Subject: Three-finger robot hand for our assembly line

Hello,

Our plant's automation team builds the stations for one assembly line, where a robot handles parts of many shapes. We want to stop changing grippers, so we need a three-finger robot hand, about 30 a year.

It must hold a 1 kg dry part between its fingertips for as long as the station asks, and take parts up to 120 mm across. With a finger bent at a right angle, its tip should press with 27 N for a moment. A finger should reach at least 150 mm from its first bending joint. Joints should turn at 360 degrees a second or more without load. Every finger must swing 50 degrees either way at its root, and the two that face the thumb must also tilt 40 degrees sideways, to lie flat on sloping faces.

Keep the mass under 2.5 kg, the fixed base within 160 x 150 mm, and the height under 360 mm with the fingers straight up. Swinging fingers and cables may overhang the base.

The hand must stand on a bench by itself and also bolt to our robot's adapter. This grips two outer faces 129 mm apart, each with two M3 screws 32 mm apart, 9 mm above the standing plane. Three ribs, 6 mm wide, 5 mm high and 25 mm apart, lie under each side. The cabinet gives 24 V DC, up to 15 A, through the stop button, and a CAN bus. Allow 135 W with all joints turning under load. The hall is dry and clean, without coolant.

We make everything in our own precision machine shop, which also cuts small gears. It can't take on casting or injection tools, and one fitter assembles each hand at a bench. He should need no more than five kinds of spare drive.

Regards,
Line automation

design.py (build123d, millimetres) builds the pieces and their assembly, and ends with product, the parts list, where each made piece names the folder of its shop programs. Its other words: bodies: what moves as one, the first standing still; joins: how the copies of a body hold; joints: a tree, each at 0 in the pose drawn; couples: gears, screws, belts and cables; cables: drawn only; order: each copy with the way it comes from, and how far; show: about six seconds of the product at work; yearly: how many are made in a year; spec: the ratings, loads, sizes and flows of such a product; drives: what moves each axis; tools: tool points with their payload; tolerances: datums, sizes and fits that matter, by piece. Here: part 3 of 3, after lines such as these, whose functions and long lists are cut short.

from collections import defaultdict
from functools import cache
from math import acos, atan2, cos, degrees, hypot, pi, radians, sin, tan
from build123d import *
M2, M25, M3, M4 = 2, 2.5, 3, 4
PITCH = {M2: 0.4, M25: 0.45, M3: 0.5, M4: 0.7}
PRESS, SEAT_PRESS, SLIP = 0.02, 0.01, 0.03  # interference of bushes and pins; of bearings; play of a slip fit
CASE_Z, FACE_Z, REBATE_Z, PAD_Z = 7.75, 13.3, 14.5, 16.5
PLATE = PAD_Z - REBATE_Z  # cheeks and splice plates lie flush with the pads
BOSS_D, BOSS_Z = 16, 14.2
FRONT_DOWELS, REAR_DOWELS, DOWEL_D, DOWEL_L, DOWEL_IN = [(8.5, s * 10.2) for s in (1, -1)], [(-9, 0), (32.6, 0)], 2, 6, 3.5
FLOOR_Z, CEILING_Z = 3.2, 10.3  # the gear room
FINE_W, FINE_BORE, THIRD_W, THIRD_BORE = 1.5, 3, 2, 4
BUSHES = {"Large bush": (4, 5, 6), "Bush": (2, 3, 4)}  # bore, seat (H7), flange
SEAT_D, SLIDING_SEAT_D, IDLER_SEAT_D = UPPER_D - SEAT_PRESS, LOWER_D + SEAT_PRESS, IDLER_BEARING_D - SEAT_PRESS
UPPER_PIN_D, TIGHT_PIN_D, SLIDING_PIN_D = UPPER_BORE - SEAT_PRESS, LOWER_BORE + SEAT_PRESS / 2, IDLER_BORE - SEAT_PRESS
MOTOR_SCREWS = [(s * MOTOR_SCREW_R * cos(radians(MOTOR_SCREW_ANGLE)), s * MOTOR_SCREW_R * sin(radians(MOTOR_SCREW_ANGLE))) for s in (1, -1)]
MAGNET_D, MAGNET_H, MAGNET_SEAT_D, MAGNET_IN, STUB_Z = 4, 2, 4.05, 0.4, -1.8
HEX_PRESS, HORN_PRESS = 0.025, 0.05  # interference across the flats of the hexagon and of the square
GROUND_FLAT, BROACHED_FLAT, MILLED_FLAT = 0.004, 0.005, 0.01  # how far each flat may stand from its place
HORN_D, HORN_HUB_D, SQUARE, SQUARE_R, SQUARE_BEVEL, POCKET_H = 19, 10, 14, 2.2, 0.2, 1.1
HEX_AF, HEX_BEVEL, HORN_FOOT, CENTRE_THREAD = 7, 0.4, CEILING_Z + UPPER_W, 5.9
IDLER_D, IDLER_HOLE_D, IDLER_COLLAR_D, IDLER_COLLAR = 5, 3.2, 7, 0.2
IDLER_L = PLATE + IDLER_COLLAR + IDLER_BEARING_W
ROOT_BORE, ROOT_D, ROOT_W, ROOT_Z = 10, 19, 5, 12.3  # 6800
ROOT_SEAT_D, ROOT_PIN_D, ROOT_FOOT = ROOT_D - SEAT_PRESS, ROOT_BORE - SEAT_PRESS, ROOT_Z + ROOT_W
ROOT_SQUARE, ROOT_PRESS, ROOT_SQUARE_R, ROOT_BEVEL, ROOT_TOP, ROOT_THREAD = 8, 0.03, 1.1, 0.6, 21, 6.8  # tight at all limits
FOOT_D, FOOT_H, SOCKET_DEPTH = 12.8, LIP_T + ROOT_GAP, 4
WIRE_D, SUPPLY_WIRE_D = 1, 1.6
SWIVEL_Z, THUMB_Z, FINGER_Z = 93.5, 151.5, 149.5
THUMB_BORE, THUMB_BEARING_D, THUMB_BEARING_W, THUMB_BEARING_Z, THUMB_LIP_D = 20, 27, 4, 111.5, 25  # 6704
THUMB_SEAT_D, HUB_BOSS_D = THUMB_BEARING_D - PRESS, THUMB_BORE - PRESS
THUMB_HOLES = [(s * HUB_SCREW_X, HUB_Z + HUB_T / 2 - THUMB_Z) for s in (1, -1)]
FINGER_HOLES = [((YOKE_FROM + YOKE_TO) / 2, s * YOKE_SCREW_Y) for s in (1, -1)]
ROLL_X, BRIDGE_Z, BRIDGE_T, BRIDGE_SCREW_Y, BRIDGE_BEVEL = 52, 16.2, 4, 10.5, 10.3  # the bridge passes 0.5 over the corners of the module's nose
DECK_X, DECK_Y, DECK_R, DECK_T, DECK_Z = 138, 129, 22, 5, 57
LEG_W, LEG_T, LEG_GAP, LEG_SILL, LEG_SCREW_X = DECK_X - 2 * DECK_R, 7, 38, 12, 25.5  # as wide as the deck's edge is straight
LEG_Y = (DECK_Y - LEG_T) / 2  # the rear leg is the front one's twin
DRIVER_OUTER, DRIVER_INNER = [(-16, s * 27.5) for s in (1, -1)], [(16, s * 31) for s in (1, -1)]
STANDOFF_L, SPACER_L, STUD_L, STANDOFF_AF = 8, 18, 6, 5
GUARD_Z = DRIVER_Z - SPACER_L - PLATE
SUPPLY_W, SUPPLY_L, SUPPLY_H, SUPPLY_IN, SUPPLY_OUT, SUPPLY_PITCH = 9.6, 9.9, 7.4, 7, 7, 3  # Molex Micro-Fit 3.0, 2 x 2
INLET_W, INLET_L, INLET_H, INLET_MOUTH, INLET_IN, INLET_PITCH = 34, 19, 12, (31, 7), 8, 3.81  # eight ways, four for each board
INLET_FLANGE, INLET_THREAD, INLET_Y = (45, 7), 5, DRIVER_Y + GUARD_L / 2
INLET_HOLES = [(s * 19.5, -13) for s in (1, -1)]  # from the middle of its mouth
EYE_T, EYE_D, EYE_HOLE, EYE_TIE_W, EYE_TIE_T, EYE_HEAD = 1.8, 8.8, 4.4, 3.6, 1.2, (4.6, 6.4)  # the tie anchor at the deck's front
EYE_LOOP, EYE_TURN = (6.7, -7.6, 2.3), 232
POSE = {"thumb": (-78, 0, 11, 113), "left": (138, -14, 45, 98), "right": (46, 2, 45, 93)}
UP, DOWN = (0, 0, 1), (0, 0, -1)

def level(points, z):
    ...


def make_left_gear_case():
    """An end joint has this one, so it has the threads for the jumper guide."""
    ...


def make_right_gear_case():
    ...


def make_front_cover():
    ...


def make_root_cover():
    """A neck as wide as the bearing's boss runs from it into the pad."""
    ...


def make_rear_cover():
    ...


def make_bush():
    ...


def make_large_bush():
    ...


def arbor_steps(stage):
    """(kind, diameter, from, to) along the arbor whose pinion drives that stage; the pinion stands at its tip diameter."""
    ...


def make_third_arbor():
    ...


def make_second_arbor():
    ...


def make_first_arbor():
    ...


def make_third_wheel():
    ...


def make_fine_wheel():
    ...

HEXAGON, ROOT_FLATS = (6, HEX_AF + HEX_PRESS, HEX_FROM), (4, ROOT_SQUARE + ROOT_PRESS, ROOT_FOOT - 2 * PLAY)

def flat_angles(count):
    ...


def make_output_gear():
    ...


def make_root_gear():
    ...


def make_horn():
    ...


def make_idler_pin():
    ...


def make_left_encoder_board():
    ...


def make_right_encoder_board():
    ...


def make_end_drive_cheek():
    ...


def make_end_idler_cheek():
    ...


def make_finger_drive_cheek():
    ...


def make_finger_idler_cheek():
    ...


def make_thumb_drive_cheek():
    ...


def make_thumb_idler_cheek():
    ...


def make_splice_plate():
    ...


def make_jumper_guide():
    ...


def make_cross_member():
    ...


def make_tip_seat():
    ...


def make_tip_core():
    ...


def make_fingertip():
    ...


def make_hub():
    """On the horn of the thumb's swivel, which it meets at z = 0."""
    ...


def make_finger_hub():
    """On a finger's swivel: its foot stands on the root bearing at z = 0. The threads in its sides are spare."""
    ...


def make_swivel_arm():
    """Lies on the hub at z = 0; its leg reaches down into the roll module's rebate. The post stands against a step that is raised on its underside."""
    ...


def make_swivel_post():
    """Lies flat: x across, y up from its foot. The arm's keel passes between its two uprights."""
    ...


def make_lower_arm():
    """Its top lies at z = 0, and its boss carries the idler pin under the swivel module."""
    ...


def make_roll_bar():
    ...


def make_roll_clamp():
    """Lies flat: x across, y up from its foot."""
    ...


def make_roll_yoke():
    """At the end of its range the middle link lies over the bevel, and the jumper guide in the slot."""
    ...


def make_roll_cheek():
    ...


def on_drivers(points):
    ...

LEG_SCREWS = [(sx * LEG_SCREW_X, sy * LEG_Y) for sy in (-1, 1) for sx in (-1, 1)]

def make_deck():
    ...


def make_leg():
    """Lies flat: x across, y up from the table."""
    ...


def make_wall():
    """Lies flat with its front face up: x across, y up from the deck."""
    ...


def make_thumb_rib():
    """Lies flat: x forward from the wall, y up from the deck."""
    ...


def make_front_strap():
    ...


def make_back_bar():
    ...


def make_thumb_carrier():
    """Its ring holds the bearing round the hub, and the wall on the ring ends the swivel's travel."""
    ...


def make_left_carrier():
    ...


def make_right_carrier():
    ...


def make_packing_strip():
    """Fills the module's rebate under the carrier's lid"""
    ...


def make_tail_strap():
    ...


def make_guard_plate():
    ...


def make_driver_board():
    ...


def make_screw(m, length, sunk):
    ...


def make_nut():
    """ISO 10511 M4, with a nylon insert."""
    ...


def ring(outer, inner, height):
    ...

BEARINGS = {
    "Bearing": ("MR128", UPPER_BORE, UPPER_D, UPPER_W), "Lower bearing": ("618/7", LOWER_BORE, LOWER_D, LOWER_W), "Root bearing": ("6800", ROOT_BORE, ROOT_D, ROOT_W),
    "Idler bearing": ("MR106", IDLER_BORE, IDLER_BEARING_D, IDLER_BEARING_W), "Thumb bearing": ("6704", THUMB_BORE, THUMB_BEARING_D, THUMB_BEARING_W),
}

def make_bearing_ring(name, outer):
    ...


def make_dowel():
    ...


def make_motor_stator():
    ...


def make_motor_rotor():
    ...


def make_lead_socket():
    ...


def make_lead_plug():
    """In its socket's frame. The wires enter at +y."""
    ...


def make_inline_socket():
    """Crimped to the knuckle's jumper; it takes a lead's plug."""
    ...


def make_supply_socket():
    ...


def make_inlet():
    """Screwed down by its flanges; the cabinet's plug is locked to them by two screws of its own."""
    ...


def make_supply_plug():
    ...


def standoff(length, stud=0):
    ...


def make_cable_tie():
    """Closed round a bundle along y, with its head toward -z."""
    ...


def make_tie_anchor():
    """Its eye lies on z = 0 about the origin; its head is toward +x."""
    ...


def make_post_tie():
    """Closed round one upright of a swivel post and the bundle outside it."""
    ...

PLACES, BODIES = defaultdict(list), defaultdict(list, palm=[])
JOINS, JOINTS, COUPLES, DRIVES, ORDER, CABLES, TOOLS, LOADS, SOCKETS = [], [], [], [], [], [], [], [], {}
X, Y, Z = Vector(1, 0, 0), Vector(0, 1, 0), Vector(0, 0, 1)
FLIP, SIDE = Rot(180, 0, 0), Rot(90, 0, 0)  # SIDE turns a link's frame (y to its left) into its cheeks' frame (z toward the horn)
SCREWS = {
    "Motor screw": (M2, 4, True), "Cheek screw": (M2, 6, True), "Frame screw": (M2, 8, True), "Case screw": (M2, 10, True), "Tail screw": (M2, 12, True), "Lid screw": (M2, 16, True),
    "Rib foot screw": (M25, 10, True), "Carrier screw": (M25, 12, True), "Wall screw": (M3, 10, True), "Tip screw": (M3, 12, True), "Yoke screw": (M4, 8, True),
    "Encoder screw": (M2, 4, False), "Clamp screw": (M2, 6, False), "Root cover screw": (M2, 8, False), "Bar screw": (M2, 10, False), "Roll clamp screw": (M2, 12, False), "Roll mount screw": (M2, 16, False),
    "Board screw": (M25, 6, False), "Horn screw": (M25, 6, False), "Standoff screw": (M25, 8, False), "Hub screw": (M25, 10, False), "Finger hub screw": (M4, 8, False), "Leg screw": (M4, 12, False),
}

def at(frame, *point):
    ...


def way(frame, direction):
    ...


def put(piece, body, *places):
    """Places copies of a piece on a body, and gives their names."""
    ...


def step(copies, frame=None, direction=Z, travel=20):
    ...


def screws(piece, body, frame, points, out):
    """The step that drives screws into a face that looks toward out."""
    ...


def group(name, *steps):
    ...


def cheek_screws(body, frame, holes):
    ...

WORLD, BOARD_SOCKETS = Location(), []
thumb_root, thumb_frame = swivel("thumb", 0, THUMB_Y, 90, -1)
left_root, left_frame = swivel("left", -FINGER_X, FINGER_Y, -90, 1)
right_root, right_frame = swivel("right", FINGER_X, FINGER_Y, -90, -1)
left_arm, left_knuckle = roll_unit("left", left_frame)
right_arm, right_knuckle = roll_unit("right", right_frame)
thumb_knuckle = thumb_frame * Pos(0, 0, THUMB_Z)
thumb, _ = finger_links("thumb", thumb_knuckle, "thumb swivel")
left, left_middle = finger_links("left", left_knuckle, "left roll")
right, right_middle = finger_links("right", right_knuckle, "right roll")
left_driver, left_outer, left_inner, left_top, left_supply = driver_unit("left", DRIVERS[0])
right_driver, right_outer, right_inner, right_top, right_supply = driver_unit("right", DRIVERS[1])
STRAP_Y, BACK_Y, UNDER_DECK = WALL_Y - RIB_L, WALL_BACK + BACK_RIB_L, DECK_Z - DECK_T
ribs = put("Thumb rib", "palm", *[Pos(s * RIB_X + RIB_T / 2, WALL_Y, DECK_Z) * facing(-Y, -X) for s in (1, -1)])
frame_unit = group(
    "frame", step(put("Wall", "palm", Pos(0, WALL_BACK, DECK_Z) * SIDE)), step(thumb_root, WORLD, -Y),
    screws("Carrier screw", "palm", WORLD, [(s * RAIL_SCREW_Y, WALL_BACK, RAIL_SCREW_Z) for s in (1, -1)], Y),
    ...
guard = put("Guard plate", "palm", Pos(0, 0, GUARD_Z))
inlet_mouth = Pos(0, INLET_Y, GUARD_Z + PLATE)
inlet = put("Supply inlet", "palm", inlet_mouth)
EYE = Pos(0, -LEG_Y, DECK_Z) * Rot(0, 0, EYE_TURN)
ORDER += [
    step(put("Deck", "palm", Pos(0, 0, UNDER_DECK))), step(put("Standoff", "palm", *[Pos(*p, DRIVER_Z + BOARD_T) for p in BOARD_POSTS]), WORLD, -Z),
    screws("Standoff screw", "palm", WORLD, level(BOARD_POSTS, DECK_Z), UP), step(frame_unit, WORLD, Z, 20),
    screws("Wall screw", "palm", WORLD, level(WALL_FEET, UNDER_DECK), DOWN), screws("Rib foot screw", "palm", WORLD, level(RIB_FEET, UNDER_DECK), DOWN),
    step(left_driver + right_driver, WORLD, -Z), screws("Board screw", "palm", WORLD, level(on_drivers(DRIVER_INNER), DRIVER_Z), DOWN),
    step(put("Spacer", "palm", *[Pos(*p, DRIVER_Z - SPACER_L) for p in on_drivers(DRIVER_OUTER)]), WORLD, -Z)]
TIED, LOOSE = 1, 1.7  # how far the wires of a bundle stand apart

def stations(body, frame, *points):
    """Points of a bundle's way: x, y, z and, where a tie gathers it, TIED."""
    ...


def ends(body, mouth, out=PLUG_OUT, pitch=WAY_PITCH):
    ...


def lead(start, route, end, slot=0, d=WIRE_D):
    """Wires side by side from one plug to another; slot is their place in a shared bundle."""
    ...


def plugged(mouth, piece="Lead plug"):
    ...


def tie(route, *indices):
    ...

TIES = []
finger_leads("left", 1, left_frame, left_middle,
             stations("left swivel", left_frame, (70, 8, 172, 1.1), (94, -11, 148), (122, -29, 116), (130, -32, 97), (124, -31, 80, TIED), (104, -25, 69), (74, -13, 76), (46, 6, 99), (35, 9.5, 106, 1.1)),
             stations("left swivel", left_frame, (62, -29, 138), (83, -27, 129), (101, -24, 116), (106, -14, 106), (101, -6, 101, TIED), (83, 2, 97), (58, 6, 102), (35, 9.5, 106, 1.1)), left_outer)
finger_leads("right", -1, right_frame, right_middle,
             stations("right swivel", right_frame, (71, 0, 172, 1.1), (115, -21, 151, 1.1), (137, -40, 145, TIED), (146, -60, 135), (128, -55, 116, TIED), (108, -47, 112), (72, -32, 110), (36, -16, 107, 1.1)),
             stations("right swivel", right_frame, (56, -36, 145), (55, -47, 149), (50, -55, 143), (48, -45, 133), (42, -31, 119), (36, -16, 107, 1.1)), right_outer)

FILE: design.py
thumb_loop = stations("thumb swivel", WORLD, (-15, -67, 120, TIED)) + stations(
    "palm", WORLD, (-35, -67, 116, 1.3), (-44, -68, 106, 1.3), (-36, -69, 94, 1.3), (-10, -68, 81, TIED), (6, -68, 74), (11, -70, 63, 1.3), (5, -72, 55, TIED), (-1, -73, 46, 1.3), (-8, -70, 42, 1.2),
    (-11, -63, 48, TIED), (*at(EYE, *EYE_LOOP), TIED), (-10, -59, 67, TIED), (-7, -48, 66, 1.2), (-3, -36, 58, 1.2), (-2, -27, 48))
lead(ends(*SOCKETS["thumb end joint"]), stations("thumb middle link", WORLD, (16, -103, 130), (10, -90, 128)) + stations("thumb swivel", WORLD, (1, -76, 127)) + thumb_loop, plugged(left_inner[0]))
lead(ends(*SOCKETS["thumb knuckle"]), stations("thumb swivel", WORLD, (6, -61, 124, TIED), (-3, -66, 119, TIED)) + thumb_loop, plugged(left_inner[1]), 1)
tie(stations("thumb swivel", WORLD, (1, -76, 127)) + thumb_loop, 1, 5, 8)
lead(ends(*SOCKETS["thumb swivel"]), stations("palm", WORLD, (27, -35, 83), (20, -33, 72), (8, -26, 62, 1.2), (5, -20, 50, 1.2)), plugged(right_inner[1]))
lead(ends(*SOCKETS["left swivel"]), stations("palm", WORLD, (-16, 22, 84), (-24, 13, 75, 1.1), (-35, -3, 73, 1.1), (-39, -20, 68, 1.1), (-45, -31, 61, 1.1)), plugged(left_top))
lead(ends(*SOCKETS["right swivel"]), stations("palm", WORLD, (16, 22, 84), (23, 13, 73, 1.1), (37, 8, 68, 1.1), (45, 8, 62, 1.1)), plugged(right_top))


def supply_ends(mouth):
    return "palm", [at(mouth, sx * SUPPLY_PITCH / 2, SUPPLY_OUT, SUPPLY_H / 2 + sz * SUPPLY_PITCH / 2) for sx in (1, -1) for sz in (1, -1)], way(mouth, Y)


def inlet_ends(side):
    return "palm", [at(inlet_mouth, side * (k + 0.5) * INLET_PITCH, -INLET_L, INLET_H / 2) for k in range(4)], -Y


for side, mouth, route in ((-1, left_supply, [(-24, -9, 29), (-56, -1, 29), (-70, 0, 27), (-81, 12, 26), (-86, 14, 33), (-80, 7, 40)]),
                           (1, right_supply, [(22, -14, 29), (60, -22, 29), (79, -24, 31), (80, -30, 39)])):
    plugged(mouth, "Supply plug")
    lead(inlet_ends(side), stations("palm", WORLD, *[(*p, TIED) for p in route]), supply_ends(mouth), d=SUPPLY_WIRE_D)

legs = put("Leg", "palm", *[Pos(0, s * LEG_Y + LEG_T / 2, 0) * SIDE for s in (-1, 1)])
ORDER += [
    step(group("guard", step(guard), step(inlet, WORLD), screws("Board screw", "palm", inlet_mouth, level(INLET_HOLES, -PLATE), DOWN)), WORLD, -Z),
    screws("Board screw", "palm", WORLD, level(on_drivers(DRIVER_OUTER), GUARD_Z), DOWN),
    step(put("Tie anchor", "palm", EYE), WORLD), screws("Leg screw", "palm", EYE, [(0, 0, EYE_T)], UP), step(put("Nut", "palm", Pos(0, -LEG_Y, UNDER_DECK) * FLIP), WORLD, -Z),
    step(legs, WORLD, -Z, 40), screws("Leg screw", "palm", WORLD, level(LEG_SCREWS, DECK_Z), UP),
    step(left, left_knuckle, Z - X / 2, 60), *cheek_screws("left roll", left_knuckle * SIDE, FINGER_HOLES),
    step(right, right_knuckle, Z - X / 2, 60), *cheek_screws("right roll", right_knuckle * SIDE, FINGER_HOLES),
    step(thumb, thumb_knuckle, X + Z / 4, 60), *cheek_screws("thumb swivel", thumb_knuckle * SIDE, THUMB_HOLES),
    {"put": TIES, "in_place": "tied"}]


def copies(piece, shape):
    return [place * shape for place in PLACES[piece]]


def ring_copies(name, outer):
    return copies(name + (" outer ring" if outer else " inner ring"), make_bearing_ring(name, outer))


def screw_copies(piece):
    return copies(piece, make_screw(*SCREWS[piece]))


if __name__ == "__main__":
    assembly = Compound(children=[
        *copies("Left gear case", make_left_gear_case()),  # Left gear case
        *copies("Right gear case", make_right_gear_case()),  # Right gear case
        *copies("Front cover", make_front_cover()),  # Front cover
        *copies("Root cover", make_root_cover()),  # Root cover
        *copies("Rear cover", make_rear_cover()),  # Rear cover
        *copies("Splice plate", make_splice_plate()),  # Splice plate
        *copies("Jumper guide", make_jumper_guide()),  # Jumper guide
        *copies("End drive cheek", make_end_drive_cheek()),  # End drive cheek
        *copies("End idler cheek", make_end_idler_cheek()),  # End idler cheek
        *copies("Finger drive cheek", make_finger_drive_cheek()),  # Finger drive cheek
        *copies("Finger idler cheek", make_finger_idler_cheek()),  # Finger idler cheek
        *copies("Thumb drive cheek", make_thumb_drive_cheek()),  # Thumb drive cheek
        *copies("Thumb idler cheek", make_thumb_idler_cheek()),  # Thumb idler cheek
        *copies("Cross member", make_cross_member()),  # Cross member
        *copies("Tip seat", make_tip_seat()),  # Tip seat
        *copies("Hub", make_hub()),  # Hub
        *copies("Finger hub", make_finger_hub()),  # Finger hub
        *copies("Swivel arm", make_swivel_arm()),  # Swivel arm
        *copies("Swivel post", make_swivel_post()),  # Swivel post
        *copies("Lower arm", make_lower_arm()),  # Lower arm
        *copies("Roll bar", make_roll_bar()),  # Roll bar
        *copies("Roll clamp", make_roll_clamp()),  # Roll clamp
        *copies("Roll yoke", make_roll_yoke()),  # Roll yoke
        *copies("Roll cheek", make_roll_cheek()),  # Roll cheek
        *copies("Deck", make_deck()),  # Deck
        *copies("Leg", make_leg()),  # Leg
        *copies("Wall", make_wall()),  # Wall

        *copies("Thumb rib", make_thumb_rib()),  # Thumb rib
        *copies("Front strap", make_front_strap()),  # Front strap
        *copies("Back bar", make_back_bar()),  # Back bar
        *copies("Thumb carrier", make_thumb_carrier()),  # Thumb carrier
        *copies("Left carrier", make_left_carrier()),  # Left carrier
        *copies("Right carrier", make_right_carrier()),  # Right carrier
        *copies("Packing strip", make_packing_strip()),  # Packing strip
        *copies("Tail strap", make_tail_strap()),  # Tail strap
        *copies("Guard plate", make_guard_plate()),  # Guard plate
        *copies("Horn", make_horn()),  # Horn
        *copies("Output gear", make_output_gear()),  # Output gear
        *copies("Root gear", make_root_gear()),  # Root gear
        *copies("Third arbor", make_third_arbor()),  # Third arbor
        *copies("Second arbor", make_second_arbor()),  # Second arbor
        *copies("First arbor", make_first_arbor()),  # First arbor
        *copies("Third wheel", make_third_wheel()),  # Third wheel
        *copies("Fine wheel", make_fine_wheel()),  # Fine wheel
        *copies("Idler pin", make_idler_pin()),  # Idler pin
        *copies("Bush", make_bush()),  # Bush
        *copies("Large bush", make_large_bush()),  # Large bush
        *copies("Tip core", make_tip_core()),  # Tip core
        *copies("Fingertip", make_fingertip()),  # Fingertip
        *copies("Left encoder board", make_left_encoder_board()),  # Left encoder board
        *copies("Right encoder board", make_right_encoder_board()),  # Right encoder board
        *copies("Driver board", make_driver_board()),  # Driver board
        *screw_copies("Motor screw"),  # Motor screw
        *screw_copies("Cheek screw"),  # Cheek screw
        *screw_copies("Frame screw"),  # Frame screw
        *screw_copies("Case screw"),  # Case screw
        *screw_copies("Tail screw"),  # Tail screw
        *screw_copies("Lid screw"),  # Lid screw
        *screw_copies("Rib foot screw"),  # Rib foot screw
        *screw_copies("Carrier screw"),  # Carrier screw
        *screw_copies("Wall screw"),  # Wall screw
        *screw_copies("Tip screw"),  # Tip screw
        *screw_copies("Yoke screw"),  # Yoke screw
        *screw_copies("Encoder screw"),  # Encoder screw
        *screw_copies("Clamp screw"),  # Clamp screw
        *screw_copies("Root cover screw"),  # Root cover screw
        *screw_copies("Bar screw"),  # Bar screw
        *screw_copies("Roll clamp screw"),  # Roll clamp screw
        *screw_copies("Roll mount screw"),  # Roll mount screw
        *screw_copies("Board screw"),  # Board screw
        *screw_copies("Horn screw"),  # Horn screw
        *screw_copies("Standoff screw"),  # Standoff screw
        *screw_copies("Hub screw"),  # Hub screw
        *screw_copies("Finger hub screw"),  # Finger hub screw
        *screw_copies("Leg screw"),  # Leg screw
        *copies("Nut", make_nut()),  # Nut
        *copies("Dowel", make_dowel()),  # Dowel
        *copies("Encoder magnet", ring(MAGNET_D, 0, MAGNET_H)),  # Encoder magnet
        *copies("Motor stator", make_motor_stator()),  # Motor stator
        *copies("Motor rotor", make_motor_rotor()),  # Motor rotor
        *ring_copies("Bearing", outer=True),  # Bearing outer ring
        *ring_copies("Bearing", outer=False),  # Bearing inner ring
        *ring_copies("Lower bearing", outer=True),  # Lower bearing outer ring
        *ring_copies("Lower bearing", outer=False),  # Lower bearing inner ring
        *ring_copies("Root bearing", outer=True),  # Root bearing outer ring
        *ring_copies("Root bearing", outer=False),  # Root bearing inner ring
        *ring_copies("Idler bearing", outer=True),  # Idler bearing outer ring
        *ring_copies("Idler bearing", outer=False),  # Idler bearing inner ring
        *ring_copies("Thumb bearing", outer=True),  # Thumb bearing outer ring
        *ring_copies("Thumb bearing", outer=False),  # Thumb bearing inner ring
        *copies("Lead socket", make_lead_socket()),  # Lead socket
        *copies("Upright socket", make_lead_socket()),  # Upright socket
        *copies("Lead plug", make_lead_plug()),  # Lead plug
        *copies("Inline socket", make_inline_socket()),  # Inline socket
        *copies("Supply socket", make_supply_socket()),  # Supply socket
        *copies("Supply plug", make_supply_plug()),  # Supply plug
        *copies("Supply inlet", make_inlet()),  # Supply inlet
        *copies("Standoff", standoff(STANDOFF_L)),  # Standoff
        *copies("Spacer", standoff(SPACER_L, STUD_L)),  # Spacer
        *copies("Cable tie", make_cable_tie()),  # Cable tie
        *copies("Post tie", make_post_tie()),  # Post tie
        *copies("Tie anchor", make_tie_anchor()),  # Tie anchor
    ])

BLACK, STEEL = "black anodised aluminium", "steel"
MILLED = ["Left gear case", "Right gear case", "Front cover", "Rear cover", "Splice plate", "End drive cheek", "End idler cheek", "Finger drive cheek", "Finger idler cheek",
          "Thumb drive cheek", "Thumb idler cheek", "Cross member", "Tip seat", "Hub", "Swivel arm", "Swivel post", "Lower arm", "Roll bar", "Roll clamp", "Roll yoke", "Roll cheek",
          "Deck", "Leg", "Wall", "Thumb rib", "Front strap", "Back bar", "Thumb carrier", "Left carrier", "Right carrier", "Packing strip", "Tail strap", "Guard plate",
          "Root cover", "Finger hub", "Jumper guide"]
GEARS = ["Output gear", "Third arbor", "Second arbor", "First arbor", "Third wheel", "Fine wheel", "Root gear"]
BRIGHT_SCREWS = ("Standoff screw", "Leg screw", "Board screw", "Encoder screw")
MOTOR = "coreless DC motor 22 x 17, 24 V, 10.9 ohm, 25500 rpm, 4.5 mN m rated at 0.5 A, 8.6 mN m at 0.97 A, suppressed, with pinion shaft"
BEARING_GRAMS = {"Bearing": (0.5, 0.3), "Lower bearing": (1.3, 0.8), "Root bearing": (3.6, 1.9), "Idler bearing": (0.35, 0.25), "Thumb bearing": (3.3, 2.6)}  # outer ring, inner ring


def made(names, material, finish):
    return {name: {"folder": name.lower().replace(" ", "_"), "material": material, "finish": finish} for name in names}


def thread(m, start, end, male=False):
    return {"male": male, "d": m, "pitch": PITCH[m], "from": start, "to": end}


def bought(name, material, finish, grams, **more):
    return {"bought": name, "material": material, "finish": finish, "grams": grams, **more}


def fits(band, *rounds, faces=()):
    """Bores or seats on a piece's own axis, each as a level and a diameter."""
    return {"features": [*[{"at": [0, 0, z], "d": d, "size": band} for z, d in rounds], *faces]}


def flats(count, across, z, band):
    """The flats that carry a joint's torque, each by its middle at a level."""
    return [{"at": [round(v, 4) for v in at(Rot(0, 0, angle), across / 2, 0, z)], "place": band} for angle in flat_angles(count)]


def moves(*angles):
    move = {}
    for (name, posed), wanted in zip(POSE.items(), angles):
        for joint, sign, a, b in zip((" swivel", " roll", " knuckle", " end joint"), (1, -1, 1, 1), posed, wanted):
            if name + joint != "thumb roll":
                move[name + joint] = sign * (b - a)
    return move


product = {
    "name": "Three-finger robot hand",
    "yearly": 30,
    "pieces": {
        **made(MILLED, "aluminium 6061-T6", BLACK),
        **made(["Horn"], "aluminium 7075-T6", BLACK),
        **made(GEARS, "case-hardening steel 16MnCr5", STEEL),
        **made(["Idler pin"], "free-cutting steel 11SMnPb30", "blackened steel"),
        **made(["Tip core"], "acetal (POM)", "white plastic"), **made(["Fingertip"], "silicone", "glossy white plastic"),
        **made(["Left encoder board", "Right encoder board", "Driver board"], "FR4", "black"),
        **made(BUSHES, "phosphor bronze", "bronze"),
        **{name: {"bought": f"{'ISO10642' if sunk else 'ISO4762'} M{m}x{length}", "finish": "stainless steel" if name in BRIGHT_SCREWS else "blackened steel"}
           for name, (m, length, sunk) in SCREWS.items()},
        "Nut": {"bought": "ISO10511 M4"},
        "Dowel": {"bought": f"ISO2338 {DOWEL_D}x{DOWEL_L}"},
        "Encoder magnet": {"bought": f"MAGNET {MAGNET_D}x{MAGNET_H}"},  # magnetised across its diameter
        "Motor stator": bought(MOTOR, "steel", "nickel", 27.6, threads=[thread(M2, (*p, 0), (*p, -3)) for p in MOTOR_SCREWS]),
        "Motor rotor": bought(MOTOR, "steel", STEEL, 0.4),
        **{f"{name} {part} ring": bought(f"ball bearing {kind}, {hole} x {outside} x {width}", "bearing steel", STEEL, grams)
           for name, (kind, hole, outside, width) in BEARINGS.items() for part, grams in zip(("outer", "inner"), BEARING_GRAMS[name])},
        "Lead socket": bought("wire-to-board socket, 5 ways, 1.5 pitch, right angle, 3 A", "PA66", "white plastic", 0.25),
        "Upright socket": bought("wire-to-board socket, 5 ways, 1.5 pitch, upright, 3 A", "PA66", "white plastic", 0.25),
        "Lead plug": bought("keyed crimp plug, 5 ways, 1.5 pitch, 3 A", "PA66", "white plastic", 0.2),
        "Inline socket": bought("wire-to-wire crimp socket, 5 ways, 1.5 pitch, 3 A", "PA66", "black plastic", 0.3),
        "Supply socket": bought("Micro-Fit 3.0 socket, 4 ways, right angle, 8.5 A", "PA66", "black plastic", 1),
        "Supply plug": bought("Micro-Fit 3.0 keyed plug, 4 ways, 8.5 A", "PA66", "black plastic", 0.8),
        "Supply inlet": bought("flanged terminal header for power and CAN, 8 ways, 3.81 pitch, 8 A a way, with locking screws", "PA66", "black plastic", 12,
                               threads=[thread(M25, (*p, 0), (*p, INLET_THREAD)) for p in INLET_HOLES]),
        "Standoff": bought("hexagon standoff M2.5 x 8, female-female, 5 across flats, brass", "brass", "nickel", 1.2, threads=[thread(M25, (0, 0, 0), (0, 0, STANDOFF_L))]),
        "Spacer": bought("male-female hexagon standoff M2.5 x 18 + 6, 5 across flats, black anodised aluminium", "aluminium", BLACK, 1.1,
                         threads=[thread(M25, (0, 0, 0), (0, 0, STANDOFF_L)), thread(M25, (0, 0, SPACER_L), (0, 0, SPACER_L + STUD_L), male=True)]),
        "Cable tie": bought("cable tie 2.5 x 100, nylon, 80 N", "PA66", "black plastic", 0.2, flexible=True),
        "Post tie": bought("cable tie 2.5 x 100, nylon, 80 N, closed round a post", "PA66", "black plastic", 0.2, flexible=True),
        "Tie anchor": bought("screw-down nylon tie anchor M4, with a tie 3.6 wide", "PA66", "black plastic", 0.5),
    },
    "bodies": dict(BODIES),
    "joins": JOINS,
    "joints": JOINTS,
    "couples": COUPLES,
    "drives": DRIVES,
    "tools": TOOLS,
    "cables": CABLES,
    "order": ORDER,
    "tolerances": {
        **{piece: fits("JS5", (z, d)) for piece, z, d in (("Left gear case", 0, SLIDING_SEAT_D), ("Right gear case", 0, SLIDING_SEAT_D), ("Front cover", CEILING_Z + 1, SEAT_D),
                                                                ("Root cover", ROOT_Z + 1, ROOT_SEAT_D), ("Rear cover", 1 - BOSS_Z, IDLER_SEAT_D), ("Third wheel", 1, THIRD_BORE), ("Fine wheel", 1, FINE_BORE))},
        **{piece: fits("js5", *[((z0 + z1) / 2, d) for kind, d, z0, z1 in arbor_steps(stage) if kind == "seat"]) for stage, piece in enumerate(GEARS[1:4])},
        **{piece: {"features": [{"at": [0, 0, -1], "d": hole, "size": "H7"}, {"at": [0, 0, -1], "d": seat + PRESS, "size": "js6"}]} for piece, (hole, seat, _) in BUSHES.items()},
        "Output gear": fits("js5", (0, TIGHT_PIN_D), (CEILING_Z + 1, UPPER_PIN_D), faces=flats(*HEXAGON[:2], HORN_FOOT + 1, GROUND_FLAT)),
        "Root gear": fits("js5", (0, TIGHT_PIN_D), (ROOT_Z + 1, ROOT_PIN_D), faces=flats(*ROOT_FLATS[:2], ROOT_FOOT + 1, GROUND_FLAT)),
        "Horn": {"features": flats(6, HEX_AF, HORN_FOOT + 1, BROACHED_FLAT) + flats(4, SQUARE + HORN_PRESS, REBATE_Z + POCKET_H / 2, MILLED_FLAT)},
        **{kind + " drive cheek": {"features": flats(4, SQUARE, POCKET_H / 2, MILLED_FLAT)} for kind in ("End", "Finger", "Thumb")},
        **{piece: {"features": flats(4, ROOT_SQUARE, z, MILLED_FLAT)} for piece, z in (("Finger hub", SOCKET_DEPTH / 2), ("Roll yoke", ROLL_X - ROOT_FOOT - SOCKET_DEPTH / 2))},
        "Thumb carrier": fits("JS6", (THUMB_BEARING_Z + 1 - SWIVEL_Z, THUMB_SEAT_D)),
        "Hub": fits("js7", (THUMB_BEARING_Z + 1 - SWIVEL_Z - REBATE_Z, HUB_BOSS_D), faces=flats(4, SQUARE, POCKET_H / 2, MILLED_FLAT)),
        "Idler pin": fits("js6", (1, IDLER_D + PRESS), (IDLER_L - 1, SLIDING_PIN_D)),
    },
    "show": [
        {"move": moves((-90, 0, 30, 20), (135, 0, 50, 10), (45, 0, 50, 10)), "seconds": 1.5},
        {"move": moves((-90, 0, 55, 65), (135, 0, 62, 65), (45, 0, 62, 65)), "seconds": 1.2},
        {"move": moves((-65, 0, 55, 65), (155, 12, 62, 65), (65, 12, 62, 65)), "seconds": 1},
        {"move": moves((-115, 0, 55, 65), (115, -12, 62, 65), (25, -12, 62, 65)), "seconds": 1.3},
        {"move": moves(*POSE.values()), "seconds": 1.2},
    ],
    "spec": {"grams": 2290, "volts": 24, "watts": 135, "loads": LOADS},
}
